**Background**

We are a crop protection contractor and build our own field machines. Our crews spray row crops up to 750 mm tall, mostly with knapsacks, and breathe what they spray. We need an unmanned, high-clearance boom sprayer that drives over the standing crop. We will build 50 a year.

**Goals**

- Carry 80 litres of spray liquid.
- Cover at least 5 m per pass, at 150 to 200 L/ha and 5 km/h; spray pressure up to 7 bar.
- Change the nozzle height by remote control over at least 300 mm, with the tips coming down to 1,050 mm above ground or lower.
- Turn on the spot at the headland and move sideways to the next rows.
- Work at least one hour between energy stops. There is no mains supply at the field.
- Fold for transport by one person without tools.

**Constraints**

- Rows stand 450 mm apart. Travelling straight, whatever runs between rows below crop height stays within 110 mm of the gap's centre line. A lane 600 mm wide and 750 mm high stays free under the machine.
- Soft soil, slopes up to 5 degrees in any direction, and ruts up to 70 mm under one wheel, with all wheels still loaded.
- A furrow wall may push a wheel sideways with 600 N at its rim. A person may push the open boom forward with 150 N, 1.85 m from its centre.
- The outer metre of each boom side must give way to a post met in forward travel, then return by itself.
- Folded: at most 2.5 m long, 1.6 m wide and 2.0 m high. Empty mass at most 250 kg.
- 48 V DC, as on our other equipment, with about 2.9 kW of connected motors.
- Emergency stops at front and rear that work without the computer.
- Mud, sun, spray chemicals and daily hosing down.

The designer's answer:

**What the field asks of the machine**

I size for 250 kg plus 80 kg of liquid: 3,240 N, or 810 N per wheel on average and about 1 kN on the worst. With a rolling resistance of 0.15 (assumed), a 5 degree climb takes 486 + 282 = 768 N. At a wheel radius of 330 mm that is 63 N m per wheel. The furrow wall's 600 N sets the legs; the 150 N push sets the fold lock.

**Decisions**

1. **Straddle two rows on four slim legs.** Wheels in the gaps stand 900 mm apart. A track of 1,350 mm would be steadier, but needs longer beams and a wider trailer. The wheelbase is 1,100 mm. Frame beams lie at 915 to 1,015 mm; the lowest things over the free lane are the leg cables, at about 836 mm.

2. **Steer every wheel.** Skid steering would scrub the soil and twist tall legs. Turning on the spot needs atan(1,100/900) = 51 degrees, and sideways travel needs 90, so each leg steers 95 degrees either way, with hard stops at 100. A linear actuator on a lever cannot cover that range. A 150 W motor gives 0.48 N m; through 6:1 and a 50:1 worm at 43% that is about 60 N m. Scrubbing a wheel on the spot takes roughly 0.8 x 1,000 N x 0.03 m = 24 N m. The worm locks itself, so no brake is needed.

3. **Put the wheel motor beside the fork blade.** A motor on the axle line would sit outside the inner blade, from 65 to 110 mm, and use up the whole row gap before its cable is counted. Two spur stages (14:102 and 14:112, 58.3:1) move it 167 mm from the axle. It then lies beside the blade and ends at 90 mm; its lead reaches about 89. The 500 W motor's 1.59 N m becomes 85 N m at 92%, against the 63 needed. At 3,000 rpm the machine does 6.4 km/h.

4. **Dish the wheel around the gear case.** The rim sits 12 mm outboard of the steering axis, which leaves about 6 mm between spokes and case. The tyre is solid rubber, 30 mm wide, cured on to the rim: it cannot puncture, but it sinks further than a wide one.

5. **Carry the fork on a long bearing spread.** Two 32007 taper bearings stand 226 mm apart over their outer faces. The 600 N side load puts about 465 N m into the 35 mm stem, or 112 MPa in S355; its 32 mm spigot in the crown sees about 138 MPa. The motor cable runs down the stem's 12 mm bore and only twists, so there are no slip rings.

6. **Let the front axle swing instead of springing four legs.** Springs would need four guides and would let the boom roll. One pivot with 5 degrees each way gives 900 x sin 5 = 78 mm between the front wheels. At peak wheel torque the 40 mm hollow pin sees about 1,060 N m, or 190 MPa in S355.

7. **Clamp the legs to the beams.** A bent leg comes off with four M10 screws and two plugs, and the track can be corrected. Welding would be lighter, but would scrap a beam with a leg.

8. **Generate power on board.** The worst climb at 5 km/h takes 768 N x 1.39 m/s = 1.07 kW at the ground, or about 1.4 kW at the drivers at 75% efficiency, and about 1.75 kW with pump, steering and electronics. A battery for one hour would weigh about as much as an engine set, but each further hour would need another charged pack. A 2 kW petrol generator feeds a 48 V, 20 Ah battery that covers peaks. Connected motors: 4 x 500 + 4 x 150 + 250 + 60 W, about 2.9 kW.

9. **Lift the boom on a parallelogram.** A single pair of arms would tilt the nozzles. Two 570 mm arms and a link 52 mm lower keep them upright from 47 down to 7 degrees: 347 mm of height for 49 mm of actuator stroke. Lifting about 15 kg takes 15 x 9.81 x 347/49, roughly 1 kN on average; the self-locking actuator gives 3 kN.

10. **Fold the wings forward by hand.** Thirteen nozzles at the row pitch cover 5.85 m. The 150 N push makes 186 N m at the fold hinge and 3.1 kN on a plunger 60 mm away: 62 MPa shear in its 8 mm pin. The aluminium rail sees about 65 MPa at the sleeve's mouth. The centre rail has a 3 mm wall, the others 1.5, because the link bends it when the wings are folded.

11. **Hinge the outer 1,110 mm.** A bought damped spring hinge opens at 4 to 7 N at the pipe's end, up to 90 degrees. Under the 150 N push the rails' ends meet and the hinge takes 150 x (1.85 - 1.62) = 34.5 N m, or 0.83 kN at its pin, 42 mm behind the rail's front. The pin stands 14 mm off the leaf: 11.6 N m, or about 170 MPa where the 4 mm leaf narrows to 27 mm, against 205 in 304. A 3 mm leaf would see about 300. The 16 x 1 pipe would yield at about 39 N at its end (205 MPa x 166 mm³ / 0.87 m).

12. **Meter the liquid by pressure.** Size 015 tips pass 7.7 L/min at 3 bar. At 5 km/h, 150 to 200 L/ha needs 7.3 to 9.8 L/min, or about 2.7 to 4.8 bar. The 18 L/min pump leaves the rest to stir the tank.

**Making 50 a year**

- Frame, columns, forks and lift: sawn steel tube and laser-cut plate, welded in jigs. Bearing and bush seats are finished after welding, because welding moves them. Blades, stem, pivot pin, spokes, rim and lift arms are S355; beams, rails and most plates are S235.
- Gear cases: milled 6061, with all seats of a half in one set-up. Gears: hobbed, case-hardened and ground 16MnCr5.
- Hood and covers: vacuum-formed ASA. Tank: rotomoulded HDPE. Both need only cheap moulds and take spray and sun.
- Boom rails: one extruded outline in two walls; centre and wings are bonded and bolted into steel sleeves.
- Spray pipes: 304 tube, against the chemicals.
- Large sheet pieces do not fit the tumbler; their edges are brushed by hand.
- Bought: motors, reducers, bearings, generator, battery, drivers, pump, valves, nozzles, actuator and spring hinges.

**Assembly and service**

1. Weld, finish the seats, coat, and cure the tyres on.
2. Bush the front beam and hang it on its pin.
3. Build each gear case round its hub and add the wheel.
4. Pass each stem through its column and preload the bearings; add reducer and encoder; bolt the wheel drive into the fork and draw its lead up through the stem; clamp the leg to its beam and fit the steering cover.
5. Fit tank, pump plate, generator and wired control box.
6. Pin on lift, boom and wings.
7. Run cables and hoses. Leg cables hang in loops and plug in under the deck; white hoses bridge the folds with slack.
8. Test the stop loop, calibrate flow, and close hood and panels.

For service, the strainer bowl unscrews from below, plugs at the boom's ends let it be flushed, and four screws free the electronics shelf above the battery.

**Check against the brief**

- 80 litres: met by the sum. The tank holds about 85.7 litres to the brim, and with 5% air space it carries 85.7 x 0.95 = 81. One 30 mm shallower would lack 0.19 m² x 30 mm = 5.7 litres and carry only 76. The tank is deep, not tall, because the hood laps over its front shoulder. Tank and tray end about 870 mm above ground, clear of the free lane; what the first tank holds has to be measured.
- Swath: met, 5.85 m. Rate and 7 bar: met on the tip and pump ratings; calibrate.
- Nozzle height: met, 347 mm of travel, tips at 941 to 1,288 mm.
- Turning and sideways travel: met, 95 degrees.
- One hour: to be tested. A litre of petrol at about 18% efficiency (1.6 kWh) and the battery (0.96 kWh) give about 2.5 kWh, or 1.4 h at the worst load.
- Row gap: met on level ground, 90 mm; missed in ruts. With one wheel 70 mm down, the legs lean 4.5 degrees, which moves the motor's lead up to 48 mm further from the gap's centre line. Even a 1,350 mm track would leave it at 89 + 32 = 121 mm, so I ask the buyer: may a leg reach 137 mm while a wheel is in a rut? Free lane: met, 836 mm on level ground and about 780 in such a rut.
- Speed and slope: 6.4 km/h and 85 N m against 63; sinkage and side-slope stability to be tested.
- Ruts: met, 78 mm.
- 600 N on a wheel: to be tested. The stem has margin; I estimate about 190 MPa at the spoke roots.
- 150 N on the boom: lock pin, rail and tip hinge hold by the sums above; hinge welds, the tip hinge's rivet nuts and lift to be tested.
- Giving way: met by the geometry. At its 90 degree stop the tip reaches 47 mm outboard of the hinge, at the end guard's screws, so a post gets past along the outer 1,110 - 47 = 1,063 mm. With a stop at 80 degrees the tip would reach 1,110 x cos 80 + 36 (hinge offset) = 229 mm, which frees only 881 mm. The hinge's 4 N m shuts the tip again, against about 0.4 N m from its weight on a 5 degree slope. Impact at speed to be tested. The inner wing is not protected, nor is the tip in reverse. Either could strike a person, and so could the boom in sideways travel or a turn on the spot. Protection of people is missed: the machine needs person detection on all sides that opens the stop loop, and its range has to be worked out from the stopping distance at 6.4 km/h. In a turn on the spot the boom's ends, 2.98 m from the machine's centre, run 4.2 times as fast as the wheels at 0.71 m, so the computer must hold the wheels to 1.5 km/h there; the ends then do 1.5 x 4.2 = 6.3 km/h. In every other turn it must slow the wheels until no end passes 6.4 km/h. This control is not in the model yet and has to be written before release.
- Folding: met by hand, at 2.21 x 1.41 x 1.77 m with the boom raised. Folded and lowered, the wings' spray pipes clear the rear beam's ends by only about 8 mm; an error of 8 x 70/660 = 0.8 mm at the welded fold stops, 70 mm from the hinge, would use that up, so the gap must be measured on each machine before its folded boom is first lowered.
- Mass: 200 kg is the estimate, perhaps up to 15% more; to be weighed.
- 48 V and 2.9 kW: met.
- Stops: two buttons in series cut the contactor, drivers, engine and valves without the computer; to be tested.
- Mud, sun, chemicals and hosing: to be tested.
- Weakest spot: the gussets that join the rails to the rear beam. I estimate about 230 MPa in S235 at peak wheel torque, close to yield. That is too little margin for an estimate: before release the gussets must change to S355 (355/230 = 1.5), and strain gauges go there first.

The model that follows has neither person detection nor the speed control for turns yet, and its gussets are still S235. I hold back its release until these are settled and the buyer has answered on ruts, because a no would change the legs.

design.py (build123d, millimetres) builds the pieces and their assembly, and ends with product, the parts list, where each made piece names the folder of its shop programs. Its other words: bodies: what moves as one, the first standing still; joins: how the copies of a body hold; joints: a tree, each at 0 in the pose drawn; stops: copies that meet at the end of a range; loops: pins that close a linkage; couples: gears, screws, belts and cables; rolls: how it runs on the floor; cables: drawn only; order: each copy with the way it comes from, and how far; show: about six seconds of the product at work; along: threaded on before the wire is fixed; carries: the load of its use; yearly: how many are made in a year; spec: the ratings, loads, sizes and flows of such a product; drives: what moves each axis; tools: tool points with their payload. Part 1 of 5:

FILE: design.py
"""Unmanned plant protection vehicle: a hybrid boom sprayer on four steered and driven legs."""

from collections import namedtuple
from functools import cache
from math import acos, asin, atan, cos, degrees, hypot, pi, radians, sin, tan

from build123d import *


# ---------------------------------------------------------------- Sizes
# x across, y to the rear, z up. A tube is (width, height, wall).
TRACK, WHEELBASE, WHEEL_R = 900, 1100, 330
CRAB, STEER = 20, 95
EDGE, PRESS, RING_PRESS = 0.5, 0.04, 0.02  # lead-in chamfers; interference of hubs and bushes, and of bearing rings
EDGE_BREAK = 0.3  # on cut edges that a hand meets
CLEAR = {3: 3.4, 4: 4.5, 5: 5.5, 6: 6.6, 10: 11}  # clearance holes
SINK = {4: 9, 5: 11.2}  # countersinks
CLINCH = {4: 5.4, 5: 6.4}  # holes for self-clinching nuts
RIVET_NUT_D, TAPPING_PILOT, WELD_PLAY, WELD_CHAMFER, KEY_PLAY = 9, 3.3, 0.25, 1.5, 0.04

# Frame
FRAME_TOP = 1015
BEAM, BEAM_LS, BEAM_SETBACK = (60, 100, 2), {-1: 1180, 1: 1280}, 40
BEAM_Y, BEAM_Z = WHEELBASE / 2 - BEAM_SETBACK - BEAM[0] / 2, FRAME_TOP - BEAM[1] / 2
BEAM_IN, BEAM_OUT, BEAM_BOTTOM = BEAM_Y - BEAM[0] / 2, BEAM_Y + BEAM[0] / 2, FRAME_TOP - BEAM[1]
RAIL, RAIL_X, FRAME_FRONT = (30, 60, 2), 318, -438
RAIL_L, RAIL_Y, RAIL_Z = BEAM_IN - FRAME_FRONT, (BEAM_IN + FRAME_FRONT) / 2, FRAME_TOP - RAIL[1] / 2
CROSS, TANK_CROSS, CROSS_L = (40, 80, 2), (60, 30, 2), 2 * RAIL_X - RAIL[0]
FRONT_CROSS_Y, MID_CROSS_Y, TANK_CROSS_Y, CROSS_Z = FRAME_FRONT + CROSS[0] / 2, -183, 223, FRAME_TOP - CROSS[1] / 2
GUSSET_L, GUSSET_H, GUSSET_T, GUSSET_X = 150, BEAM[1] - RAIL[1], 6, 310
TRACK_STOP_IN = 22  # a screw head under each beam end keeps a loosened leg on

# Pendulum pivot of the front beam
PIVOT_Z, SWING = 982, 5
PIVOT_SLEEVE_D, PIVOT_SLEEVE_L, PIVOT_SLEEVE_Y = 52, 88, -448
PIVOT_D, PIVOT_BAR, PIVOT_BORE, PIVOT_BUSH_D, PIVOT_BUSH_L, PIVOT_FLANGE = 40, 45, 22, 45, 30, 3
PIVOT_SHOULDER_Y = PIVOT_SLEEVE_Y + PIVOT_FLANGE
PIVOT_JOURNAL, PIVOT_TAIL, PIVOT_PLAY = PIVOT_SLEEVE_L + 2 * PIVOT_FLANGE + 0.3, 281, 0.1
NUT_THREAD, NUT_PITCH, NUT_D, NUT_H = 30, 1.5, 44, 10
PIVOT_CAP_WALL, PIVOT_CAP_GRIP, PIVOT_CAP_STEP, PIVOT_CAP_L, PIVOT_CAP_STRETCH = 2.5, 14, 7.5, 20, 0.8
NIPPLE_AT, NIPPLE_HOLE = PIVOT_SLEEVE_L / 2, 8  # greases the room between the bushes
STOP_X, STOP_T = 285, 8
STOP_GAP = (STOP_X + STOP_T / 2) * tan(radians(SWING)) + (FRAME_TOP - PIVOT_Z) * (1 / cos(radians(SWING)) - 1)

# Steering column; +y points to its beam
COLUMN_BOTTOM, DECK_Z, DECK_T, FOOT_T = 785, 1031, 4, 6
DECK_TOP = DECK_Z + DECK_T
POST, POST_X = (50, 25, 2), 59
POST_L = DECK_Z - COLUMN_BOTTOM - FOOT_T
CUP_D, CUP_H, CUP_BARREL, CUP_SEAT, CUP_RECESS, WAIST = 75, 45, 33, 28, 4, (42, 2)
WAIST_L = DECK_Z - COLUMN_BOTTOM - 2 * (CUP_H - CUP_RECESS)
TAPER_D, TAPER_OD, TAPER_T, TAPER_CONE, TAPER_CUP = 35, 62, 18, 18, 14  # bearing 32007
PAD_W, PAD_H, PAD_T, STRAP_T, CLAMP_PITCH = 30, 130, BEAM_SETBACK - POST[0] / 2, 10, BEAM[1] + 11
STEM_NECK, STEM_SPIGOT, STEM_TOP_D, STEM_BORE, STEM_TOP = 42, 32, 25, 12, 1130
STEM_FILLET, STEM_RELIEF_D, STEM_SLIDE, STEM_NUT = 0.8, 34, 0.03, (TAPER_D, 50, 11)
STEM_BUSH_D, STEM_BUSH_L = 18, 14  # guides the motor cable into the stem
STEM_SHOULDER, STEM_NUT_Z = COLUMN_BOTTOM + CUP_SEAT - TAPER_T, DECK_Z - CUP_SEAT + TAPER_T
STEM_ROOM = 2  # under the reducer's hollow shaft, for the scatter of the welded column
STEM_STEP = DECK_TOP - STEM_ROOM
STEM_SLOT_W, STEM_SLOT_H = 10, 41  # way out for the motor cable
SLINGER_D, SLINGER_H = 52, 11  # V-ring 40 S
KEY, SMALL_KEY, STEM_KEY_L = (8, 7, 4), (5, 5, 3), 50  # DIN 6885 width, height, depth in the shaft
REDUCER_H, REDUCER_ROOM, WORM_X, WORM_RATIO, REDUCER_FLANGE_Y = 73, 40, 40, 50, 70
WORM_Z, REDUCER_TOP = DECK_TOP + REDUCER_H / 2, DECK_TOP + REDUCER_H
REDUCER_BOLTS = [(x, y) for x in (-38, 38) for y in (-34, 34)]  # a key passes between post and beam
STEER_MOTOR_L, STEER_SOCKET, STEER_MOTOR_BOLTS = 100, 37, [(u, v) for u in (-25, 25) for v in (-25, 25)]
ENCODER_H, ENCODER_HUB, ENCODER_SET_Z, ENCODER_BOLTS = 12, (34, 21), 16.5, [(-36, 0), (36, 0)]
DECK_CABLES, SOCKET_THREAD, SOCKET_BACK, PLUG_THREAD, PLUG_L = [(-22, 125), (-22, 155)], 16, 10, 18, 52
VENTS, VENT_PITCH, VENT, VENT_Y = 4, 12, (44, 5), 146  # in the deck, under the motor
END_STOP, STOP_ARM_R, STOP_ARM_T, STOP_NOSE = STEER + 5, 64, 8, 12  # the fork's end stops
STOP_LUG, STOP_LUG_R, FOOT_FRONT = (22, 37, 10), 57, 45

# Steering cover: corners (x, y, radius) of its inside at the deck
COVER_PLAN = [(-65, -65, 32), (86, -65, 32), (86, 52, 14), (77, 68, 24), (77, 186, 12), (-47, 186, 12), (-47, 72, 24), (-65, 54, 14)]
COVER_H, COVER_WALL, COVER_LIP, COVER_DRAFT, COVER_EDGE = 103, 2.1, 11, 3, 4
CAP_R, CAP_SIDE, CAP_H, CAP_CROWN = 51, 41, 61, 12
COVER_SCREWS = [(-25, -73), (48, -73), (-55, 160), (85, 160)]

# Fork; +x is the motor's side
CROWN, CROWN_L, CROWN_TOP = (40, 50, 3), 130, 746
CROWN_BOTTOM = CROWN_TOP - CROWN[1]
BLADE, BLADE_END = (30, 20, 3), 25
BLADE_X, BLADE_L = (CROWN_L - BLADE[1]) / 2, CROWN_BOTTOM - WHEEL_R + BLADE_END
FORK_IN = BLADE_X - BLADE[1] / 2
BLADE_BUSH_D, TORQUE_R = 18, 70
CROWN_CABLE_D, BLADE_CABLE_Z, BLADE_CABLE_D = 13, 640, 18  # the blade's hole lies on its neutral axis

# Wheel drive; z runs along the axle toward the motor, +x from the axle to the motor
MOTOR_ANGLE, MOTOR_D, MOTOR_L, MOTOR_PILOT, MOTOR_PCD = 61, 120, 45, 40, 80
MOTOR_SOCKET_R, MOTOR_SOCKET_Z = 72, 22
PINION_TEETH, LAY_TEETH, OUT_TEETH, FAST_MODULE, SLOW_MODULE, SHIFT, BACKLASH = 14, 102, 112, 1.25, 1.5, 0.3, 0.1
LAY_X = SLOW_MODULE * (PINION_TEETH + OUT_TEETH) / 2
MOTOR_X = LAY_X + FAST_MODULE * (PINION_TEETH + LAY_TEETH) / 2
CASE_R, LOBE_R, CASE_WALL, CASE_SCREW_IN, CASE_EDGE = 98.5, 66, 11, 6, 1
CASE_OUT, OUTER_FLOOR, PARTING, INNER_FLOOR = -3, 5.5, 21, 35
RIB_W, RIB_H, RIB_FROM, RIB_TO, RIB_PITCH, RIB_BAYS = 4, 4, 30, 91, 22.5, 12
LOBE_RECESS_X, LOBE_RECESS, LOBE_RECESS_R, GREASE_PLUG = 112, 2, 10, (10, 8)
PRY_D, PRY_OUT, PRY_DEPTH = 12, 2, 2  # notches to part the case
HUB_BEARING, LAY_BEARING, HUB_SEAL = (25, 52, 15), (12, 24, 6), (70, 85, 8)  # 6205, 6901
LAY_JOURNAL, LAY_SEAT = LAY_BEARING[0] + RING_PRESS / 2, LAY_BEARING[1] + RING_PRESS  # tight on the shaft, sliding in the case
HUB_FLOAT, GEAR_PLAY = 0.2, 0.03  # room behind the inner hub bearing; gap for the output gear's retaining compound
LAY_FLOAT, LAY_PRESS = 0.2, 0.025  # end float of the lay shaft; interference of its ground gear seat
LAY_RELIEF_D, LAY_RELIEF, DOWEL_D, DOWEL_PLAY, DOWEL_DEPTH, CASE_THREAD, CASE_DRILL = 19, 0.5, 4, 0.02, 8, 13, 15
DOWEL_SLOT = (DOWEL_D + 1, DOWEL_D + 0.04)  # the outer case takes its second dowel in a slot that points at the first
HUB_FROM, HUB_TO, HUB_PILOT, HUB_FLANGE_D, HUB_FLANGE_T, HUB_GEAR_D, HUB_BORE = -43, 24, 60, 90, 8, 65, 46
HUB_FACE, HUB_PCD, HUB_SCREWS = HUB_FROM + HUB_BEARING[2], 78, 6
OUT_GEAR_Z, OUT_GEAR_T, LAY_GEAR_Z, LAY_GEAR_T, LAY_SEAT_D = 6.5, 15, 25, 8, 15
HUB_KEY_L, HUB_KEY_Z, LAY_KEY_L, LAY_KEY_Z, GEAR_EDGE = 14, 14.5, 8, 30, 0.8
OUT_GEAR_HOLES, LAY_GEAR_HOLES = (10, 58, 26), (6, 36, 26)  # count, radius, diameter
SPACER_D, AXLE_END, AXLE_THREAD, AXLE_DRILL = 31, FORK_IN - 0.3, 23, 28
SPACER_BORE, HUB_SPACER_L, CASE_SPACER_L = HUB_BEARING[0] + 0.2, HUB_TO - HUB_BEARING[2] - HUB_FACE, INNER_FLOOR - HUB_TO
TORQUE_AT = (TORQUE_R * sin(radians(MOTOR_ANGLE)), TORQUE_R * cos(radians(MOTOR_ANGLE)))

# Wheel
RIM, RIM_R, RIM_OFFSET = (25, 25, 2.5), 310, 12  # set outward, so that the spokes clear the gear case
TYRE_W, TYRE_R, TYRE_WRAP, LUGS, LUG_ROOT, LUG_TIP, LUG_W = 30, 318, 18, 24, 30, 16, 19
SPOKES, SPOKE_D, SPOKE_DISH = 6, 16, 5
SPOKE_ROOT, CENTRE_R, CENTRE_PRONG, CENTRE_T = 50, 75, 7, 10
SPOKE_L = (RIM_R - RIM[0] - 0.12 - SPOKE_ROOT) / cos(radians(SPOKE_DISH))

# Tank, 85 litres to the brim, 81 with air space
TANK_W, TANK_L, TANK_Y, TANK_BOTTOM, TANK_TOP, TANK_WALL = 592, 340, 15, 875, 1348, 4
TANK_CORNER, TANK_SHOULDER, TANK_HEEL = 80, 75, 20
SEAM_Y, SEAM_Z, SEAM_FROM, SEAM_W, SEAM_H = -75, 385, 160, 3, 1.2
FILLER_X, FILLER_D, FILLER_H, FILLER_HOLE, FILLER_PCD = 150, 100, 38, 89, 124
TANK_RIB_Z, TANK_RIB_W, TANK_RIB_DEPTH = 225, 70, 10
PORT_Z, SUCTION_X, RETURN_X, DRAIN_X = 950, 130, 201, -230
PORT_D, PORT_THREAD, PORT_IN, PORT_OUT, PORT_WAY = 25, 20, 8, 3, 52
GASKET_T, GASKET_SET, FOAM_T, FOAM_SET = 2, 1.6, 20, 13  # filler gasket and band pads, free and squeezed
TANK_PLAY, SIDE_PAD, TRAY_PAD = 4, (150, 50, 10), (160, 50, 6)  # foam on rails and tray takes up the moulding's scatter
TRAY_W, TRAY_T = 366, 3
TRAY_IN = TANK_L / 2 + TANK_PLAY
TRAY_HALF, TANK_BOLT_Y, TANK_FLANGE_Y = TRAY_IN + TRAY_T / 2, TRAY_IN + 17.5, TRAY_IN + 29.5
BAND_X, BAND_W, BAND_T, BAND_R, TRAY_BOLTS_X = (-165, 55), 30, 1.5, 85, (-165, 55, 165)
FUEL_STUDS_Y, FUEL_Y, FUEL_SIZE, FUEL_EAR = (42, 78), 112, (186, 135, 48), 4
FUEL_RIBS, FUEL_RIB_PITCH, FUEL_RIB = 7, 22, (8, 2, 36)

# Generator and hood
MOUNT_H, GENERATOR_FOOT, GENERATOR_Y = 20, 4, -290
MOUNTS = [(-160, FRONT_CROSS_Y), (160, FRONT_CROSS_Y), (-215, MID_CROSS_Y), (215, MID_CROSS_Y)]
STOP_BUTTON_X, STOP_BUTTON_BOLT = -228, 34
HOOD_FRONT, HOOD_TILT, HOOD_L, HOOD_W, HOOD_NOSE_W = (-462, 1259), 7, 346, 566, 500
HOOD_CREASE, HOOD_SLOPES, HOOD_WALL, HOOD_CORNER, HOOD_EDGE, HOOD_DRAFT = (147, 44), (8, 3), 2.3, 40, 10, 4
HOOD_POST, HOOD_POSTS, POST_CAP_T = (25, 25, 1.5), [(100, FRONT_CROSS_Y), (250, MID_CROSS_Y)], 5
CUSHION_D, CUSHION_T = 14, 3
MAT_W, MAT_FROM, MAT_TO, MAT_T = 490, 70, 265, 3  # heat mat under the hood

# Side panels
PANEL_L, PANEL_TOP_L, PANEL_BOTTOM, PANEL_SHOULDER, PANEL_TOP, PANEL_T, PANEL_FLANGE = 870, 284, 922, 1122, 1259, 2, 16
PANEL_X, TAB, TAB_HOLE = RAIL_X + RAIL[0] / 2, (30, 28, 3), 17
PANEL_TABS = [(-360, 1), (-220, -1), (220, -1), (360, 1)]  # along the rail, on top of it or under it

# Control box
BOX_W, BOX_L, BOX_H, BOX_T, BOX_Y = 480, 285, 273, 2, 362.5
BOX_BOLTS = [(x, y) for y in (-124.5, BEAM_Y - BOX_Y) for x in (-200, 200)]
LID_Z, LID_GAP, LID_WALL, LID_DRAFT, LID_EDGE, LID_CORNER = 1263, 5.5, 2.2, 3, 9, 5
LID_RIDGE, LID_SCREW_Z, LID_SCREWS_Y = [(-150, 76), (45, 69), (150, 34)], 1271, (-70, 70)
LID_SPACER_T, BOX_DRAIN, BOX_DRAIN_D = 5, (-195, 65), 10
SEAL_BULB, SEAL_DEPTH, SEAL_LIP, SEAL_CORNER = 6, 9, 2, 13  # the cover squeezes the bulb to 4.4
SHELF_Z, SHELF, SHELF_T, SHELF_TAB, SHELF_TAB_HOLE, SHELF_TAB_X = 1200, (350, 272), 3, (30, 22, 6), 12, 158
SWITCH_X, SWITCH_Z, SWITCH_D, SWITCH_BOLT, SWITCH_STUD, SWITCH_DEPTH = -150, 1140, 22, 20, 13, 48
REAR_STOP_X, REAR_STOP_DEPTH = 150, 45
ENTRY_Y, ENTRY_Z, ENTRY_SIZE, ENTRY_BOLT = -60, 1064, (104, 64), 60
ENTRY_HOLES = [(y, z) for z in (-20, 20) for y in (-39, -13, 13, 39)]
BOARD_PLUGS = {"J1": (30, -37), "J2": (-30, -37), "J3": (0, -37), "J4": (52, 0), "J5": (-52, 0), "J7": (-52, -21), "J8": (-52, 21), "J9": (38, 37)}
MAST_D, MAST_WALL, MAST_FROM, MAST_TO, MAST_CLIPS_Z = 16, 1.5, 1110, 1640, (1130, 1240)
BOARD_SIZE, BOARD_T, BOARD_AT, BOARD_HOLES, STANDOFF_H = (120, 90), 1.6, (100, 75), (110, 80), 10

# Bought units that stand on two screwed ears: middle, size, and the way that the ears point
Unit = namedtuple("Unit", "at size ears")
EAR_REACH, EAR_T = 7, 3
BATTERY_SIZE, BATTERY_BOLTS = (170, 250, 165), [(x, y) for x in (-94, 94) for y in (-70, 55)]
WHEEL_DRIVERS = [Unit((x, -73), (80, 50, 110), (0, 1)) for x in (-150, 150)]
STEER_DRIVERS = [Unit((x, 20), (60, 70, 45), (0, 1)) for x in (-140, 140)]
FUSE, CONTACTOR = Unit((-25, -100), (70, 30, 30), (1, 0)), Unit((-120, -90), (52, 52, 58), (0, 1))
BUS_BLOCK = Unit((-25, -30.5), (120, 36, 30), (1, 0))
CONVERTER, COMPUTER = Unit((95, -75), (100, 75, 35), (1, 0)), Unit((-85, 60), (120, 90, 40), (0, 1))
STRAINER, PUMP = Unit((SUCTION_X, 313), (56, 56, 70), (1, 1)), Unit((-75, 313), (230, 80, 86), (0, 1))
REGULATOR, FLOW_METER, VALVES = Unit((12, 412), (50, 40, 88), (0, 1)), Unit((-48, 412), (70, 36, 55), (0, 1)), Unit((-118, 404), (70, 52, 85), (0, 1))
PUMP_PLATE, PUMP_PLATE_Y, PUMP_PLATE_T, PUMP_BOLTS_X, OUTLET_X, BOWL_D = (420, 250), 380, 4, (-160, 0, 160), 25, 48

# Boom lift: a parallelogram of two arms and a link
LIFT_Y, LIFT_Z, LINK_DROP, ARM_X, ARM_L, ARM_ANGLE, ARM_DROP = 548, 1000, 52, 325, 570, 47, 40
ARM, ARM_END, BARS_AT = (30, 30, 2), 15, (255, 510)
BAR_L = 2 * ARM_X - ARM[0]
PIN_D, BOSS_D, BUSH_D, BUSH_L, LUG_T, LUG_R, LUG_GAP = 12, 20, 14, 10, 5, 16, 33
PIN_GRIP, PIN_HEAD, PIN_TIP, PIN_HOLE, CLIP = LUG_GAP + 2 * LUG_T, (18, 3), 4, 12.2, (10, 20, 1.2)
PIN_FLOAT, SHIM_T = 1.3, 1  # room between lug and clip for the scatter of welded and coated lugs, and the shim ring that is chosen to fill it
LUG_FOOT = BEAM[1] - 4 * BEAM[2]  # lugs span the rear beam's flat, so that its top and bottom walls carry them
ACTUATOR_X, ACTUATOR_Z, ACTUATOR_DROP = -120, 915, 40

# Boom
SLEEVE, BRACKET_L, ROOT_SLEEVE_L, WING_SLEEVE_L = (30, 70, 2), 80, 100, 165
BOOM_WALL, BOOM_BEAD, BOOM_SETBACK, BOND = 1.5, 23, 43, 0.2  # the rails are bedded in their sleeves with epoxy
BOOM = (*[size - 2 * (SLEEVE[2] + BOND) for size in SLEEVE[:2]], BOOM_WALL)
CENTRE_WALL = 3  # the centre rail has a thicker wall: the link bends it when the wings are folded
FOLD_X, FOLD_Y, FOLD = 613, -47, 90  # folded and lowered, the wings pass outside the rear beam
LOCK_R, LOCK_D, LOCK_HOLE, LOCK_LIFT, LOCK_THREAD, LOCK_NUT_H = 60, 8, 8.5, 8, 16, 14.8
BOOM_END, GUARD_L, GUARD_H, GUARD_T, GUARD_FLANGE = 1870, 125, 146, 2, 36
TIP_X, TIP_SWING = 1620, 90  # the tips swing back at an obstacle, on damped spring hinges behind the rail
BARREL_R, BARREL_H, LEAF, LEAF_BOLTS, LEAF_NOSE = 16, 65, (70, 60, 4), (28, 58), 20
WING_L, TIP_L = TIP_X - FOLD_X - 2, BOOM_END - TIP_X
RAIL_PLUG_X, RAIL_PLUG_Z, RAIL_PLUG_D = 1260, -13, 9
ROOT_BOLTS, WING_BOLTS, GUARD_BOLTS, BRACKET_BOLT = (-80, -35), (45, 140), (45, 112), 28
PIPE_D, PIPE_WALL, CLIP_REACH, NOZZLE_PITCH, OUTLET_D, ACCESS_D = 16, 1, 26, 450, 6, 12
PIPE_Z = -BOOM[1] / 2 - CLIP_REACH
DIVIDER_X, COLLAR, SPIGOT, FLUSH_THREAD, ORIFICE = -85, 8, 14, 12, 0.8  # a blind coupling parts the boom's two sections
TEES_X, TEE_REACH, TEE_H = (DIVIDER_X - 35, DIVIDER_X + 35), 36, 44
CENTRE_PIPE_END, WING_PIPE, TIP_PIPE = 520, (865, 1530), (1710, 2730)
SHORT_PIPE, CENTRE_PIPE = (-CENTRE_PIPE_END, DIVIDER_X - COLLAR / 2), (DIVIDER_X + COLLAR / 2, CENTRE_PIPE_END)
CENTRE_CLIPS, WING_CLIPS, TIP_CLIPS = (-410, -150, 150, 410), (1080, 1460), (1720, 1856)
CENTRE_NOZZLES, WING_NOZZLES = [k * NOZZLE_PITCH for k in (-1, 0, 1)], [k * NOZZLE_PITCH for k in range(2, 7)]
FOLD_HOSE = [(CENTRE_PIPE_END + COLLAR, PIPE_Z), (565, PIPE_Z), (630, -140), (715, -140), (820, PIPE_Z), (WING_PIPE[0] - COLLAR, PIPE_Z)]

# ---------------------------------------------------------------- Helpers
X, Y, Z = Vector(1, 0, 0), Vector(0, 1, 0), Vector(0, 0, 1)
UP = (Align.CENTER, Align.CENTER, Align.MIN)
DOWN = (Align.CENTER, Align.CENTER, Align.MAX)
Bore = namedtuple("Bore", "at along d depth tap", defaults=[False])


def polar(r, angle, about=(0, 0)):
    return (about[0] + r * cos(radians(angle)), about[1] + r * sin(radians(angle)))


def facing(at, way):
    """A place whose z axis points that way."""
    return Plane(Vector(at), z_dir=way).location


def drill(bores):
    for bore in bores:
        with Locations(facing(bore.at, bore.along)):
            Cylinder(bore.d / 2, bore.depth, align=UP, mode=Mode.SUBTRACT)


def lead_in(at, along, d, size=EDGE):
    """Chamfers the mouth of a bore."""
    with Locations(facing(at, along)):
        Cone(d / 2 + size, d / 2 - size, 2 * size, align=UP, mode=Mode.SUBTRACT)


def outline(corners, plane=Plane.XY):
    """A face through corners (u, v) or (u, v, radius)."""
    with BuildSketch(plane) as sketch:
        Polygon(*[c[:2] for c in corners], align=None)
        for u, v, r in (c for c in corners if len(c) == 3):
            fillet(sketch.vertices().sort_by_distance((u, v, 0))[0], r)
    return sketch.sketch


def turned(profile):
    """A round body about z, from its half section (radius, z)."""
    with BuildPart() as part:
        revolve(outline(profile, Plane.XZ), Axis.Z)
    return part.part


def ring(bore, d, h, edge=0):
    with BuildPart() as part:
        Cylinder(d / 2, h, align=UP)
        Hole(bore / 2)
        if edge:
            chamfer(part.edges().filter_by(GeomType.CIRCLE), edge)
    return part.part


def weld_bush(bore, d, h):
    """Welded into a tube; the beads lie in its outer chamfers."""
    r, out = bore / 2, d / 2
    end = [(r, EDGE), (r + EDGE, 0), (out - WELD_CHAMFER, 0), (out, WELD_CHAMFER)]
    return turned(end + [(x, h - z) for x, z in end[::-1]])


def tube(section, length, bores=()):
    """Rectangular tube along x, about its middle."""
    w, h, wall = section
    with BuildPart() as part:
        with BuildSketch(Plane.YZ):
            RectangleRounded(w, h, 2 * wall)
            RectangleRounded(w - 2 * wall, h - 2 * wall, wall, mode=Mode.SUBTRACT)
        extrude(amount=length / 2, both=True)
        drill(bores)
    return part.part


def across(section, x, d, z=0):
    """A hole through both side walls of a tube."""
    return Bore((x, -section[0] / 2, z), (0, 1, 0), d, section[0])


def upright(section, x, d):
    """A hole through the top and bottom walls of a tube."""
    return Bore((x, 0, section[1] / 2), (0, 0, -1), d, section[1])


def on_top(section, x, d, y=0):
    """A hole in the top wall of a tube."""
    return Bore((x, y, section[1] / 2), (0, 0, -1), d, 3 * section[2])


def beneath(section, x, d):
    """A hole in the bottom wall of a tube."""
    return Bore((x, 0, -section[1] / 2), (0, 0, 1), d, 3 * section[2])


def plate(corners, t, holes=()):
    """A flat piece on z = 0 with holes (x, y, diameter)."""
    with BuildPart() as part:
        extrude(outline(corners), t, dir=Z)
        for x, y, d in holes:
            with Locations((x, y)):
                Hole(d / 2)
    return part.part


def oblong(w, h, r):
    return [(-w / 2, -h / 2, r), (w / 2, -h / 2, r), (w / 2, h / 2, r), (-w / 2, h / 2, r)]


def folded(line, t, width, bores=()):
    """Bent sheet, its bends along x. line: the middle of the sheet as (y, z), and (y, z, inside radius) at bends."""
    points = [Vector(c[0], c[1]) for c in line]
    ways = [(b - a).normalized() for a, b in zip(points, points[1:])]
    sides = []
    for side in (1, -1):
        corners = []
        for c, p, a, b in zip(line, points, ways[:1] + ways, ways + ways[-1:]):
            q = p + Z.cross(a + b) * (side * t / 2 / (1 + a.dot(b)))
            corners.append((q.X, q.Y, c[2] + t * (side * a.cross(b).Z < 0)) if len(c) == 3 else (q.X, q.Y))
        sides += corners[::side]
    with BuildPart() as part:
        extrude(outline(sides, Plane.YZ), width / 2, both=True)
        drill(bores)
    return part.part


def break_edges(part, t):
    """Breaks the edges round the outline of a sheet piece that is too large to tumble."""
    cuts = part.faces().filter_by(GeomType.PLANE).filter_by(lambda f: 2 * f.area < t * f.outer_wire().length)
    chamfer(cuts.edges().filter_by(lambda e: e.length > 2 * t), EDGE_BREAK)


def gear_outline(module, teeth, shift):
    """20 degree involute teeth, one of them on +x."""
    pitch, angle = module * teeth / 2, radians(20)
    base, tip, root = pitch * cos(angle), pitch + module * (1 + shift), pitch - module * (1.25 - shift)
    half = (module * (pi / 2 + 2 * shift * tan(angle)) - BACKLASH) / (2 * pitch) + tan(angle) - angle
    span = lambda r: degrees(half - tan(acos(min(base / r, 1))) + acos(min(base / r, 1)))
    start = max(base, root)
    radii = [start + (tip - start) * f for f in (0, 0.12, 0.35, 0.65, 1)]
    with BuildLine() as tooth:
        for side in (-1, 1):
            Spline(*[polar(r, side * span(r)) for r in radii])
            if start > root:
                Line(polar(root, side * span(root)), polar(start, side * span(start)))
        Line(polar(tip, -span(tip)), polar(tip, span(tip)))
        Line(polar(root, span(root)), polar(root, 360 / teeth - span(root)))
    return Face(Wire([edge.rotate(Axis.Z, 360 * k / teeth) for k in range(teeth) for edge in tooth.edges()]))


def keyseat(key, length, d, z):
    """Cuts a round-ended keyseat into a shaft of diameter d, on its +x side."""
    with BuildSketch(Plane.YZ.offset(d / 2 - key[2])) as slot:
        with Locations((0, z)):
            SlotOverall(length, key[0], rotation=90)
    extrude(slot.sketch, 2 * key[1], mode=Mode.SUBTRACT)


def keyway_top(key, d):
    return d / 2 + key[1] - key[2] + 0.3


def keyed_bore(key, d):
    """Cuts a bore along z with its keyway on +x."""
    Hole(d / 2)
    Box(keyway_top(key, d), key[0] + KEY_PLAY, 400, align=(Align.MIN, Align.CENTER, Align.CENTER), mode=Mode.SUBTRACT)


# ---------------------------------------------------------------- Standard parts
def shank(d, length):
    lead = min(0.12 * d, 0.6)
    return [(0, -length), (d / 2 - lead, -length), (d / 2, lead - length)]


@cache
def socket_screw(kind, d, length):
    """ISO 4762 cap, ISO 7380 button and ISO 10642 countersunk screws."""
    if kind == "cap":
        dk, af = {4: (7, 3), 6: (10, 5), 10: (16, 8)}[d]
        head, top = [(d / 2, 0), (dk / 2, 0), (dk / 2, 0.9 * d), (dk / 2 - 0.1 * d, d), (0, d)], d
    elif kind == "button":
        dk, af = {4: (7.6, 2.5), 5: (9.5, 3), 6: (10.5, 4)}[d]
        top = 0.55 * d
        head = [(d / 2, 0), (dk / 2, 0), (dk / 2, 0.15 * top), (0.45 * dk, 0.4 * top), (0.34 * dk, 0.75 * top), (0.2 * dk, top), (0, top)]
    else:
        af, top = {4: 2.5, 5: 3}[d], 0
        head = [(d / 2, -0.62 * d), (1.12 * d, 0), (0, 0)]
    with BuildPart() as part:
        add(turned(shank(d, length) + head))
        with BuildSketch(Plane.XY.offset(top)):
            RegularPolygon(af / 2, 6, major_radius=False)
        extrude(amount=-0.4 * d, mode=Mode.SUBTRACT)
    return part.part


@cache
def pan_screw(d, length, pointed=False):
    """ISO 7045 screws, and pan-head tapping screws."""
    dk, k = {3: (5.6, 2.4), 4.2: (8, 3.5)}[d]
    tip = [(0, -length), (0.4, -length), (d / 2, 0.8 * d - length)] if pointed else shank(d, length)
    with BuildPart() as part:
        add(turned(tip + [(d / 2, 0), (dk / 2, 0), (dk / 2, 0.5 * k), (0.31 * dk, k), (0, k)]))
        with Locations((0, 0, k)), PolarLocations(0, 2, angular_range=180):
            Box(0.5 * dk, 0.12 * dk, k, mode=Mode.SUBTRACT)
    return part.part


def hexagon(d, h):
    af = {5: 8, 6: 10, 10: 16, 16: 24}[d]
    with BuildPart() as part:
        with BuildSketch():
            RegularPolygon(af / 2, 6, major_radius=False)
        extrude(amount=h)
        add(turned([(0, 0), (af / 2, 0), (0.6 * af, 0.08 * af), (0.6 * af, h - 0.08 * af), (af / 2, h), (0, h)]), mode=Mode.INTERSECT)
    return part.part


@cache
def hex_bolt(d, length):
    with BuildPart() as part:
        add(hexagon(d, {6: 4, 10: 6.4}[d]))
        add(turned(shank(d, length) + [(d / 2, 0), (0, 0)]))
    return part.part


@cache
def lock_nut(d):
    m, h, collar = {5: (4.7, 6.2, 7.5), 6: (5.2, 7, 9.4)}[d]
    with BuildPart() as part:
        add(hexagon(d, m))
        with Locations((0, 0, m)):
            Cone(collar / 2, 0.425 * collar, h - m, align=UP)
        Hole(d / 2)
    return part.part


def make_set_screw(d, length):
    """ISO 4026."""
    with BuildPart() as part:
        add(turned(shank(d, length) + [(d / 2, 0), (0, 0)]))
        with BuildSketch():
            RegularPolygon(d / 4, 6, major_radius=False)
        extrude(amount=-0.4 * length, mode=Mode.SUBTRACT)
    return part.part


def make_shaft_nut(bore, d, h):
    with BuildPart() as part:
        add(ring(bore, d, h, 0.6))
        with PolarLocations(d / 2, 4):
            Box(5, 5, 3 * h, mode=Mode.SUBTRACT)
    return part.part


def make_grease_nipple():
    """DIN 71412 A with a long shank; its shoulder is on z = 0."""
    with BuildPart() as part:
        add(turned([(1, -4), (3, -4), (3, 0), (3.7, 0), (3.7, 12), (2.4, 13), (2.4, 15), (3.25, 16.5), (3.25, 17.5), (2, 19.5), (1, 19.5)]))
        with Locations((0, 0, 8)):
            add(hexagon(5, 4))
        Hole(1)
    return part.part


def make_rivet_nut():
    with BuildPart() as part:
        Cylinder(RIVET_NUT_D / 2, 13, align=DOWN)
        Hole(3)
    return part.part


def make_closed_rivet_nut():
    return turned([(0, -16), (RIVET_NUT_D / 2, -16), (RIVET_NUT_D / 2, 0), (3, 0), (3, -14), (0, -14)])


def make_plunger_nut():
    with BuildPart() as part:
        add(hexagon(LOCK_THREAD, LOCK_NUT_H))
        Hole(LOCK_THREAD / 2)
    return part.part


@cache
def clinch_nut(d):
    shank, body = CLINCH[d] / 2, {4: 7.9, 5: 8.7}[d] / 2
    return turned([(d / 2, -0.9), (shank, -0.9), (shank, 0), (body, 0), (body, 2), (d / 2, 2)])


def make_stud():
    return turned([(0, 0), (2.5, 0), (2.5, 15), (0, 15)])


def make_dowel():
    r, h = DOWEL_D / 2, 14
    return turned([(0, 0), (r - 0.4, 0), (r, 0.4), (r, h - 0.4), (r - 0.4, h), (0, h)])


def make_e_clip():
    groove, d, t = CLIP
    with BuildPart() as part:
        add(ring(groove, d, t))
        with Locations((d / 2, 0)):
            Box(d, 0.85 * groove, 3 * t, mode=Mode.SUBTRACT)
    return part.part


def make_key(key, length):
    """DIN 6885 A, along z, its underside on x = 0."""
    with BuildPart() as part:
        with BuildSketch(Plane.YZ):
            SlotOverall(length, key[0], rotation=90)
        extrude(amount=key[1])
    return part.part


def make_tube_plug(section, depth):
    w, h, wall = section
    with BuildPart() as part:
        extrude(outline(oblong(w, h, 2 * wall), Plane.YZ), 4, dir=X)
        chamfer(part.faces().sort_by(Axis.X)[-1].edges(), 1.5)
        extrude(outline(oblong(w - 2 * wall, h - 2 * wall, wall), Plane.YZ), depth, dir=-X)
        extrude(outline(oblong(w - 2 * wall - 3, h - 2 * wall - 3, 1), Plane.YZ), depth, dir=-X, mode=Mode.SUBTRACT)
    return part.part


def make_lip_seal(d, od, h):
    return turned([(d / 2 + 2, 0), (od / 2, 0), (od / 2, h), (od / 2 - 2, h), (od / 2 - 2, 2), (d / 2 + 3, 2), (d / 2 + 3, h - 1), (d / 2, h - 1), (d / 2, h - 3)])


def make_bearing_rings(size, split):
    d, od, h = size
    return ring(d, split, h, 0.3), ring(split + 0.4, od, h, 0.3)


def make_taper_cone():
    """Inner ring and rollers of the 32007, its back face on z = 0."""
    r, out = TAPER_D / 2, TAPER_OD / 2
    return turned([(r + 1, 0), (r + 6, 0), (r + 6, 2), (out - 2.5, TAPER_T - TAPER_CUP), (out - 6, TAPER_CONE), (r + 0.6, TAPER_CONE), (r, TAPER_CONE - 0.6), (r, 1)])


def make_taper_cup():
    r, z = TAPER_OD / 2, TAPER_T - TAPER_CUP
    return turned([(r - 2.4, z), (r, z), (r, TAPER_T - 0.6), (r - 0.6, TAPER_T), (r - 5.9, TAPER_T)])


def make_deck_socket():
    """Screws into the deck from below; its flange is on z = 0."""
    r, mouth = SOCKET_THREAD / 2, PLUG_THREAD / 2
    return turned([(0, -15), (mouth, -15), (mouth, -3), (11, -3), (11, 0), (r, 0), (r, 6), (6, 7), (6, SOCKET_BACK), (0, SOCKET_BACK)])


def make_leg_plug():
    mouth = PLUG_THREAD / 2
    return turned([(0, -PLUG_L), (6.5, -PLUG_L), (6.5, 7 - PLUG_L), (9.5, 10 - PLUG_L), (9.5, -20), (11.5, -20), (11.5, -4), (mouth, -4), (mouth, -15), (0, -15)])


# ---------------------------------------------------------------- Frame
TRACK_STOP_HOLES = {end: [beneath(BEAM, s * (length / 2 - TRACK_STOP_IN), RIVET_NUT_D) for s in (-1, 1)] for end, length in BEAM_LS.items()}
NIPPLE_WAY = on_top(BEAM, 0, NIPPLE_HOLE, PIVOT_SLEEVE_Y - NIPPLE_AT + BEAM_Y)
FRONT_BEAM_HOLES = [across(BEAM, 0, PIVOT_SLEEVE_D + WELD_PLAY, PIVOT_Z - BEAM_Z), NIPPLE_WAY] + TRACK_STOP_HOLES[-1]
REAR_BEAM_HOLES = [on_top(BEAM, x, RIVET_NUT_D) for x, _ in BOX_BOLTS[2:]] + [beneath(BEAM, x, RIVET_NUT_D) for x in PUMP_BOLTS_X] + TRACK_STOP_HOLES[1]
SLEEVE_NIPPLE = Bore((0, PIVOT_SLEEVE_D / 2, NIPPLE_AT), (0, -1, 0), 6, 4, True)
PIN_WAY = across(CROSS, 0, PIVOT_BAR + WELD_PLAY, PIVOT_Z - CROSS_Z)
FRONT_CROSS_HOLES = [PIN_WAY] + [on_top(CROSS, x, RIVET_NUT_D) for x, _ in MOUNTS[:2]] + [on_top(CROSS, STOP_BUTTON_X + s * STOP_BUTTON_BOLT, TAPPING_PILOT) for s in (-1, 1)]
MID_CROSS_HOLES = [PIN_WAY] + [on_top(CROSS, x, RIVET_NUT_D) for x, _ in MOUNTS[2:]] + [on_top(CROSS, x, RIVET_NUT_D, TANK_Y - TANK_BOLT_Y - MID_CROSS_Y) for x in TRAY_BOLTS_X]
TANK_CROSS_HOLES = [on_top(TANK_CROSS, x, RIVET_NUT_D, TANK_Y + TANK_BOLT_Y - TANK_CROSS_Y) for x in TRAY_BOLTS_X] + [on_top(TANK_CROSS, x, RIVET_NUT_D, BOX_Y + y - TANK_CROSS_Y) for x, y in BOX_BOLTS[:2]]


def make_front_beam():
    return tube(BEAM, BEAM_LS[-1], FRONT_BEAM_HOLES)


def make_rear_beam():
    return tube(BEAM, BEAM_LS[1], REAR_BEAM_HOLES)


def make_rail():
    return tube(RAIL, RAIL_L)


def make_front_cross_member():
    return tube(CROSS, CROSS_L, FRONT_CROSS_HOLES)


def make_middle_cross_member():
    return tube(CROSS, CROSS_L, MID_CROSS_HOLES)


def make_tank_cross_member():
    return tube(TANK_CROSS, CROSS_L, TANK_CROSS_HOLES)


def make_gusset():
    """Carries the rail's lower flange on to the bottom wall of the rear beam; the bead at its toe fills the beam's corner."""
    return plate([(0, 0), (-GUSSET_L, 0), (-GUSSET_L, -5), (-8, -GUSSET_H), (0, -GUSSET_H)], GUSSET_T)


def make_axle_stop():
    """Stands on the front cross member; its nose reaches over the beam."""
    back, nose = CROSS[0] / 2 - 4, -(BEAM_Y + FRONT_CROSS_Y)
    return plate([(back, 0), (back, STOP_GAP, 10), (-back, STOP_GAP + 24, 20), (nose, STOP_GAP + 12, 5), (nose, STOP_GAP, 2), (-back, STOP_GAP, 6), (-back, 0)], STOP_T)


def pivot_pin_profile():
    """From the shoulder forward: journal, thread for the nut."""
    bar, r, thread, end = PIVOT_BAR / 2, (PIVOT_D - PIVOT_PLAY) / 2, NUT_THREAD / 2, PIVOT_JOURNAL + PIVOT_FLANGE + NUT_H + 2
    return [(bar, -PIVOT_TAIL), (bar, 0), (r, 0), (r, PIVOT_JOURNAL - 0.5), (r - 0.5, PIVOT_JOURNAL), (thread, PIVOT_JOURNAL), (thread, end - 1), (thread - 1, end)]


def make_pivot_pin():
    side = pivot_pin_profile()
    return turned(side + [(PIVOT_BORE / 2, side[-1][1]), (PIVOT_BORE / 2, side[0][1])])


def make_pivot_sleeve():
    with BuildPart() as part:
        add(ring(PIVOT_BUSH_D, PIVOT_SLEEVE_D, PIVOT_SLEEVE_L, EDGE))
        drill([SLEEVE_NIPPLE])
    return part.part


def pivot_bush_profiles():
    """Outside and inside, each from the nose to the flange."""
    r, out, flange = PIVOT_D / 2, (PIVOT_BUSH_D + PRESS) / 2, PIVOT_SLEEVE_D / 2 - 1
    outside = [(out - 0.5, PIVOT_BUSH_L), (out, PIVOT_BUSH_L - 1), (out, 0), (flange, 0), (flange, -PIVOT_FLANGE)]
    return outside, [(r + 0.5, PIVOT_BUSH_L), (r, PIVOT_BUSH_L - 0.5), (r, 0.5 - PIVOT_FLANGE), (r + 0.5, -PIVOT_FLANGE)]


def make_pivot_bush():
    outside, inside = pivot_bush_profiles()
    return turned(outside + inside[::-1])


def make_pivot_washer():
    return ring(NUT_THREAD + 0.4, PIVOT_SLEEVE_D - 2, PIVOT_FLANGE)


def make_pivot_cap():
    """Pushed on to the sleeve, whose end is on z = 0; it shuts in the front bush and the nut."""
    r, nose, wall = (PIVOT_SLEEVE_D - PIVOT_CAP_STRETCH) / 2, NUT_D / 2 + 1, PIVOT_CAP_WALL
    inside = [(r + 0.5, -PIVOT_CAP_GRIP), (r, 1 - PIVOT_CAP_GRIP), (r, PIVOT_CAP_STEP), (nose, PIVOT_CAP_STEP), (nose, PIVOT_CAP_L), (0, PIVOT_CAP_L)]
    return turned(inside + [(0, PIVOT_CAP_L + wall), (nose + wall, PIVOT_CAP_L + wall, 2), (nose + wall, PIVOT_CAP_STEP + wall), (r + wall, PIVOT_CAP_STEP + wall, 1), (r + wall, -PIVOT_CAP_GRIP)])


# ---------------------------------------------------------------- Steering column
PAD_HOLES = [Bore((0, s * CLAMP_PITCH / 2, PAD_T), (0, 0, -1), 10, PAD_T, True) for s in (-1, 1)]
DECK_HOLES = [Bore((x, y, DECK_T), (0, 0, -1), 4, DECK_T, True) for x, y in COVER_SCREWS] + [Bore((x, y, DECK_T), (0, 0, -1), SOCKET_THREAD, DECK_T, True) for x, y in DECK_CABLES]


def cover_plan(grow):
    with BuildSketch() as sketch:
        add(outline(COVER_PLAN))
        if grow:
            offset(amount=grow)
    return sketch.sketch


def make_deck():
    with BuildPart() as part:
        extrude(cover_plan(COVER_WALL + COVER_LIP), DECK_T)
        Hole(TAPER_OD / 2 + 1)
        with Locations(*REDUCER_BOLTS):
            Hole(CLEAR[6] / 2)
        with BuildSketch(), Locations((WORM_X, VENT_Y)), GridLocations(VENT_PITCH, 0, VENTS, 1):
            SlotOverall(*VENT, rotation=90)
        extrude(amount=DECK_T, mode=Mode.SUBTRACT)
        drill(DECK_HOLES)
    return part.part


def make_foot_plate():
    half, back = POST_X + POST[1] / 2 + 4, POST[0] / 2 + 4
    with BuildPart() as part:
        with BuildSketch() as sketch:
            add(outline([(-half, -FOOT_FRONT, 16), (half, -FOOT_FRONT, 16), (half, back, 6), (-half, back, 6)]))
            Circle(CUP_D / 2 + 6)
            fillet(sketch.vertices().filter_by(lambda v: abs(v.X) < CUP_D / 2 and v.Y > 1), 10)
            Circle((CUP_D + WELD_PLAY) / 2, mode=Mode.SUBTRACT)
            with Locations((-POST_X, 0), (POST_X, 0)):
                Circle(4, mode=Mode.SUBTRACT)  # drains the posts
        extrude(amount=FOOT_T)
    return part.part


def make_stop_lug():
    """Hangs under the foot plate; the stop arm's nose meets its edge on x = 0."""
    w, h, t = STOP_LUG
    return plate([(0, 0), (0, -h, 2), (w / 2, -h, 4), (w, 0)], t)


def make_column_post():
    return tube(POST, POST_L)


def cup_profiles():
    """Outside and inside of a bearing cup, each from its mouth to its neck."""
    r, seat, waist = CUP_D / 2, (TAPER_OD - PRESS) / 2, (WAIST[0] + 0.2) / 2
    outside = [(r - 0.5, 0), (r, 0.5), (r, CUP_BARREL), (waist + 4, CUP_H)]
    inside = [(seat + 0.5, 0), (seat, 1), (seat, CUP_SEAT), (seat - 4, CUP_SEAT), (seat - 4, CUP_SEAT + 3), (waist - 2, CUP_SEAT + 3), (waist - 2, CUP_H - CUP_RECESS), (waist, CUP_H - CUP_RECESS), (waist, CUP_H)]
    return outside, inside


def make_bearing_cup():
    outside, inside = cup_profiles()
    return turned(outside + inside[::-1])


def make_waist_tube():
    return ring(WAIST[0] - 2 * WAIST[1], WAIST[0], WAIST_L)


def make_clamp_pad():
    with BuildPart() as part:
        add(plate(oblong(PAD_W, PAD_H + 2, 3), PAD_T))
        drill(PAD_HOLES)
    return part.part


def make_clamp_strap():
    return plate(oblong(PAD_W, PAD_H, 8), STRAP_T, [(0, s * CLAMP_PITCH / 2, CLEAR[10]) for s in (-1, 1)])


def cover_form(grow):
    """The steering cover's inside, or with grow its outside, on a slab that becomes the lip."""
    r, slope = CAP_R + grow, tan(radians(COVER_DRAFT))
    with BuildPart() as part:
        extrude(cover_plan(grow), COVER_H + grow, taper=COVER_DRAFT)
        fillet(part.faces().sort_by(Axis.Z)[-1].edges(), COVER_EDGE + grow)
        add(turned([(0, COVER_H - 10), (r + 10 * slope, COVER_H - 10), (r - CAP_SIDE * slope, COVER_H + CAP_SIDE + grow * 0.65, 5 + grow),
                    (CAP_CROWN + grow / 4, COVER_H + CAP_H + grow, 20 + grow), (0, COVER_H + CAP_H + grow)]))
        fillet(part.faces().filter_by_position(Axis.Z, COVER_H - 1, COVER_H + grow + 1).sort_by(SortBy.AREA)[-1].inner_wires()[0].edges(), COVER_EDGE - grow)
        extrude(Pos(0, 0, grow) * cover_plan(COVER_WALL + COVER_LIP + (not grow)), grow or COVER_WALL, dir=-Z)
        fillet(part.faces().filter_by_position(Axis.Z, grow - 0.1, grow + 0.1).sort_by(SortBy.AREA)[-1].inner_wires()[0].edges(), COVER_EDGE - grow)
    return part.part


COVER_HOLES = [Bore((x, y, 0), (0, 0, 1), CLEAR[4], COVER_WALL) for x, y in COVER_SCREWS]


def make_steering_cover():
    with BuildPart() as part:
        add(cover_form(COVER_WALL))
        add(cover_form(0), mode=Mode.SUBTRACT)
        drill(COVER_HOLES)
    return part.part


def make_reducer_case():
    """Hollow-shaft worm reducer; the origin is where the output axis passes the worm."""
    with BuildPart() as part:
        extrude(outline([(-50, -50, 14), (WORM_X + 32, -50, 10), (WORM_X + 32, 50, 10), (-50, 50, 14)]), REDUCER_H / 2, both=True)
        with Locations(Plane.XZ.offset(-50)), Locations((WORM_X, 0)):
            Cylinder(24, 12, align=DOWN)
            with Locations((0, 0, -12)):
                Box(60, 60, REDUCER_FLANGE_Y - 62, align=DOWN)
        Cylinder(38, REDUCER_ROOM, mode=Mode.SUBTRACT)
        Hole(19.1)
        drill([Bore((WORM_X, -44, 0), Y, 24.2, 120)])
        drill(Bore((x, y, -REDUCER_H / 2), Z, 6, 14) for x, y in REDUCER_BOLTS)
        drill(Bore((x, y, REDUCER_H / 2), -Z, 4, 10) for x, y in ENCODER_BOLTS)
        drill(Bore((WORM_X + u, REDUCER_FLANGE_Y, v), -Y, 4, 8) for u, v in STEER_MOTOR_BOLTS)
    return part.part


def make_worm_wheel():
    """Its shoulders locate it in the reducer's case; the stem is free to slide in it."""
    with BuildPart() as part:
        Cylinder(19, REDUCER_H)
        Cylinder(22, REDUCER_ROOM - 0.1)
        Cylinder(31, 16)
        keyed_bore(KEY, STEM_TOP_D)
    return part.part

def motor_stub(play):
    """The steering gearmotor's flatted shaft."""
    with BuildPart() as part:
        Cylinder(5.5 + play, 24 + 10 * play, align=DOWN)
        with Locations((4.5 + play, 0, -1)):
            Box(4, 12, 30, align=(Align.MIN, Align.CENTER, Align.MAX), mode=Mode.SUBTRACT)
    return part.part


def make_worm():
    """Along z; the motor's flange is at z = 0."""
    with BuildPart() as part:
        add(turned([(0, 0), (10, 0), (10, -22), (12, -22), (12, -36), (8.5, -36), (8.5, -104), (12, -104), (12, -113.8), (0, -113.8)]))
        add(motor_stub(0.02), mode=Mode.SUBTRACT)
    return part.part


def make_steering_motor():
    with BuildPart() as part:
        extrude(outline(oblong(60, 60, 4)), 8)
        add(turned([(0, 8), (26, 8), (26, 38), (28.5, 38), (28.5, STEER_MOTOR_L - 2), (26.5, STEER_MOTOR_L), (0, STEER_MOTOR_L)]))
        with Locations(facing((0, 0, DECK_CABLES[1][1] - REDUCER_FLANGE_Y), -X)):
            Cylinder(7, STEER_SOCKET, align=UP)
        drill([Bore((0, 0, 0), Z, 11.2, 30)])
        with Locations(*STEER_MOTOR_BOLTS):
            Hole(CLEAR[4] / 2)
    return part.part


def make_steering_motor_shaft():
    with BuildPart() as part:
        add(motor_stub(0))
        Cylinder(5.5, 29.8, align=UP)
    return part.part


def make_encoder():
    with BuildPart() as part:
        Cylinder(29, ENCODER_H, align=UP)
        with BuildSketch():
            SlotCenterToCenter(2 * ENCODER_BOLTS[1][0], 12)
        extrude(amount=3)
        Hole(17.1)
        with Locations(*ENCODER_BOLTS):
            Hole(CLEAR[4] / 2)
    return part.part


def make_encoder_ring():
    with BuildPart() as part:
        add(ring(STEM_TOP_D + PRESS, *ENCODER_HUB))
        drill([Bore((0, 0, ENCODER_SET_Z), -X, 4, ENCODER_HUB[0])])
    return part.part


# ---------------------------------------------------------------- Fork
def stem_profile():
    """From the spigot in the crown up: seal neck, the lower cone's tight seat, a relieved middle, the upper cone's sliding seat with the nut's thread, the reducer's shaft."""
    spigot, neck, top = STEM_SPIGOT / 2, STEM_NECK / 2, STEM_TOP_D / 2 - 0.01
    tight, middle, sliding = (TAPER_D + RING_PRESS) / 2, STEM_RELIEF_D / 2, (TAPER_D - STEM_SLIDE) / 2
    low, high = STEM_SHOULDER + TAPER_CONE, STEM_NUT_Z - TAPER_CONE
    return [(spigot - 0.5, CROWN_BOTTOM), (spigot, CROWN_BOTTOM + 0.5), (spigot, CROWN_TOP), (neck, CROWN_TOP), (neck, STEM_SHOULDER - 1.5), (neck - 0.6, STEM_SHOULDER),
            (tight, STEM_SHOULDER, STEM_FILLET), (tight, low + 1), (middle, low + 5), (middle, high - 6), (sliding, high - 2), (sliding, STEM_STEP - 1), (sliding - 1, STEM_STEP),
            (top, STEM_STEP), (top, STEM_TOP - 1), (top - 1, STEM_TOP)]


STEM_MOUTH = [(STEM_BUSH_D / 2 + EDGE, STEM_TOP), (STEM_BUSH_D / 2, STEM_TOP - EDGE), (STEM_BUSH_D / 2, STEM_TOP - STEM_BUSH_L)]


def make_stem():
    with BuildPart() as part:
        add(turned(stem_profile() + STEM_MOUTH + [(STEM_BORE / 2, STEM_TOP - STEM_BUSH_L), (STEM_BORE / 2, CROWN_BOTTOM)]))
        keyseat(KEY, STEM_KEY_L, STEM_TOP_D, WORM_Z)
        with BuildSketch(Plane.YZ):
            with Locations((0, CROWN_BOTTOM)):
                SlotOverall(2 * STEM_SLOT_H, STEM_SLOT_W, rotation=90)
        extrude(amount=STEM_NECK, mode=Mode.SUBTRACT)
    return part.part


def make_stem_bush():
    """Its bell mouth follows the cable's bend; its flange is on z = 0."""
    r, bore, foot = (STEM_BUSH_D + PRESS) / 2, STEM_BORE / 2 - 0.5, 0.5 - STEM_BUSH_L
    return turned([(bore, foot), (r - 0.5, foot), (r, foot + 0.5), (r, 0), (r + 2, 0), (r + 2, 1.5), (r, 1.5, 1), (bore, -7, 15)])


def make_stop_arm():
    """Lies on the crown, clear of the stem's weld; its nose on +y points to the beam when the wheel stands straight."""
    nose, room, heel = STOP_NOSE / 2, STEM_NECK / 2 + 5, 2 * CROWN[2] - CROWN[0] / 2
    side = [(room + 16, heel, 3), (room + 16, -heel, 12), (nose, STOP_ARM_R - 17, 6), (nose, STOP_ARM_R, 1.5)]
    with BuildPart() as part:
        add(plate(side + [(-x, *rest) for x, *rest in side[::-1]], STOP_ARM_T))
        with BuildSketch(), Locations((0, -room)):
            SlotCenterToCenter(2 * room, 2 * room, rotation=90)
        extrude(amount=STOP_ARM_T, mode=Mode.SUBTRACT)
    return part.part


def make_slinger():
    """Stretched on to the stem; its lip runs on the steel case of the stem seal."""
    r, out, lip = (STEM_NECK - 1) / 2, SLINGER_D / 2, SLINGER_H + 0.2
    return turned([(r, 0), (r + 2.5, 0), (out, 6), (r + 1.5, 7), (out, lip - 1), (out - 0.6, lip), (r, 7.5)])


CROWN_HOLES = [upright(CROWN, 0, STEM_SPIGOT + WELD_PLAY), Bore((BLADE_X, 0, -CROWN[1] / 2), (0, 0, 1), CROWN_CABLE_D, 7)]
BLADE_AXLE = BLADE_END - BLADE_L / 2
OUTER_BLADE_HOLES = [upright(BLADE, BLADE_AXLE, BLADE_BUSH_D + WELD_PLAY)]
INNER_BLADE_HOLES = OUTER_BLADE_HOLES + [upright(BLADE, BLADE_AXLE + TORQUE_R, BLADE_BUSH_D + WELD_PLAY),
                                         Bore((BLADE_AXLE + BLADE_CABLE_Z - WHEEL_R, 0, BLADE[1] / 2), (0, 0, -1), BLADE_CABLE_D, BLADE[2] + 1)]


def make_crown():
    return tube(CROWN, CROWN_L, CROWN_HOLES)


def make_inner_blade():
    return tube(BLADE, BLADE_L, INNER_BLADE_HOLES)


def make_outer_blade():
    return tube(BLADE, BLADE_L, OUTER_BLADE_HOLES)


def make_blade_bush():
    return weld_bush(CLEAR[10], BLADE_BUSH_D, BLADE[1])


# ---------------------------------------------------------------- Wheel drive
FLANK = degrees(acos((CASE_R - LOBE_R) / MOTOR_X))  # where the case's straight sides leave its two rounds


def case_outline(inset):
    big, small, lobe = CASE_R - inset, LOBE_R - inset, (MOTOR_X, 0)
    with BuildSketch() as sketch:
        with BuildLine():
            ThreePointArc(polar(big, FLANK), (-big, 0), polar(big, -FLANK))
            ThreePointArc(polar(small, -FLANK, lobe), (MOTOR_X + small, 0), polar(small, FLANK, lobe))
            for side in (-1, 1):
                Line(polar(big, side * FLANK), polar(small, side * FLANK, lobe))
        make_face()
    return sketch.sketch


CASE_SCREWS = [polar(CASE_R - CASE_SCREW_IN, a) for a in (100, 153, 207, 260)]
CASE_SCREWS += [polar((CASE_R + LOBE_R) / 2 - CASE_SCREW_IN, a, (MOTOR_X / 2, 0)) for a in (-FLANK, FLANK)]
CASE_SCREWS += [polar(LOBE_R - CASE_SCREW_IN, a, (MOTOR_X, 0)) for a in (-45, 45)]
CASE_DOWELS = [(CASE_SCREW_IN - CASE_R, 0), (MOTOR_X + LOBE_R - CASE_SCREW_IN, 0)]
MOTOR_SCREWS = [polar(MOTOR_PCD / 2, a, (MOTOR_X, 0)) for a in range(45, 360, 90)]
PRY_NOTCHES = [polar(CASE_R + PRY_OUT, 167), polar(LOBE_R + PRY_OUT, -22, (MOTOR_X, 0))]
RIB_ANGLES = [180 + RIB_PITCH * (k - (RIB_BAYS - 1) / 2) for k in range(RIB_BAYS)]


def rib_bay():
    """The hollow between two ribs, on +x."""
    half = lambda r: r * tan(radians(RIB_PITCH / 2)) - RIB_W / 2 / cos(radians(RIB_PITCH / 2))
    return outline([(RIB_FROM, -half(RIB_FROM), 3.5), (RIB_TO, -half(RIB_TO), 3.5), (RIB_TO, half(RIB_TO), 3.5), (RIB_FROM, half(RIB_FROM), 3.5)])


def lobe_recess(inset=0):
    """The sunk panel in the outer face, inside the rim that carries the screws."""
    with BuildSketch() as sketch:
        add(case_outline(CASE_WALL + 1 + inset))
        split(bisect_by=Plane.YZ.offset(LOBE_RECESS_X + inset))
        if not inset:
            fillet(sketch.vertices().group_by(Axis.X)[0], LOBE_RECESS_R)
    return sketch.sketch
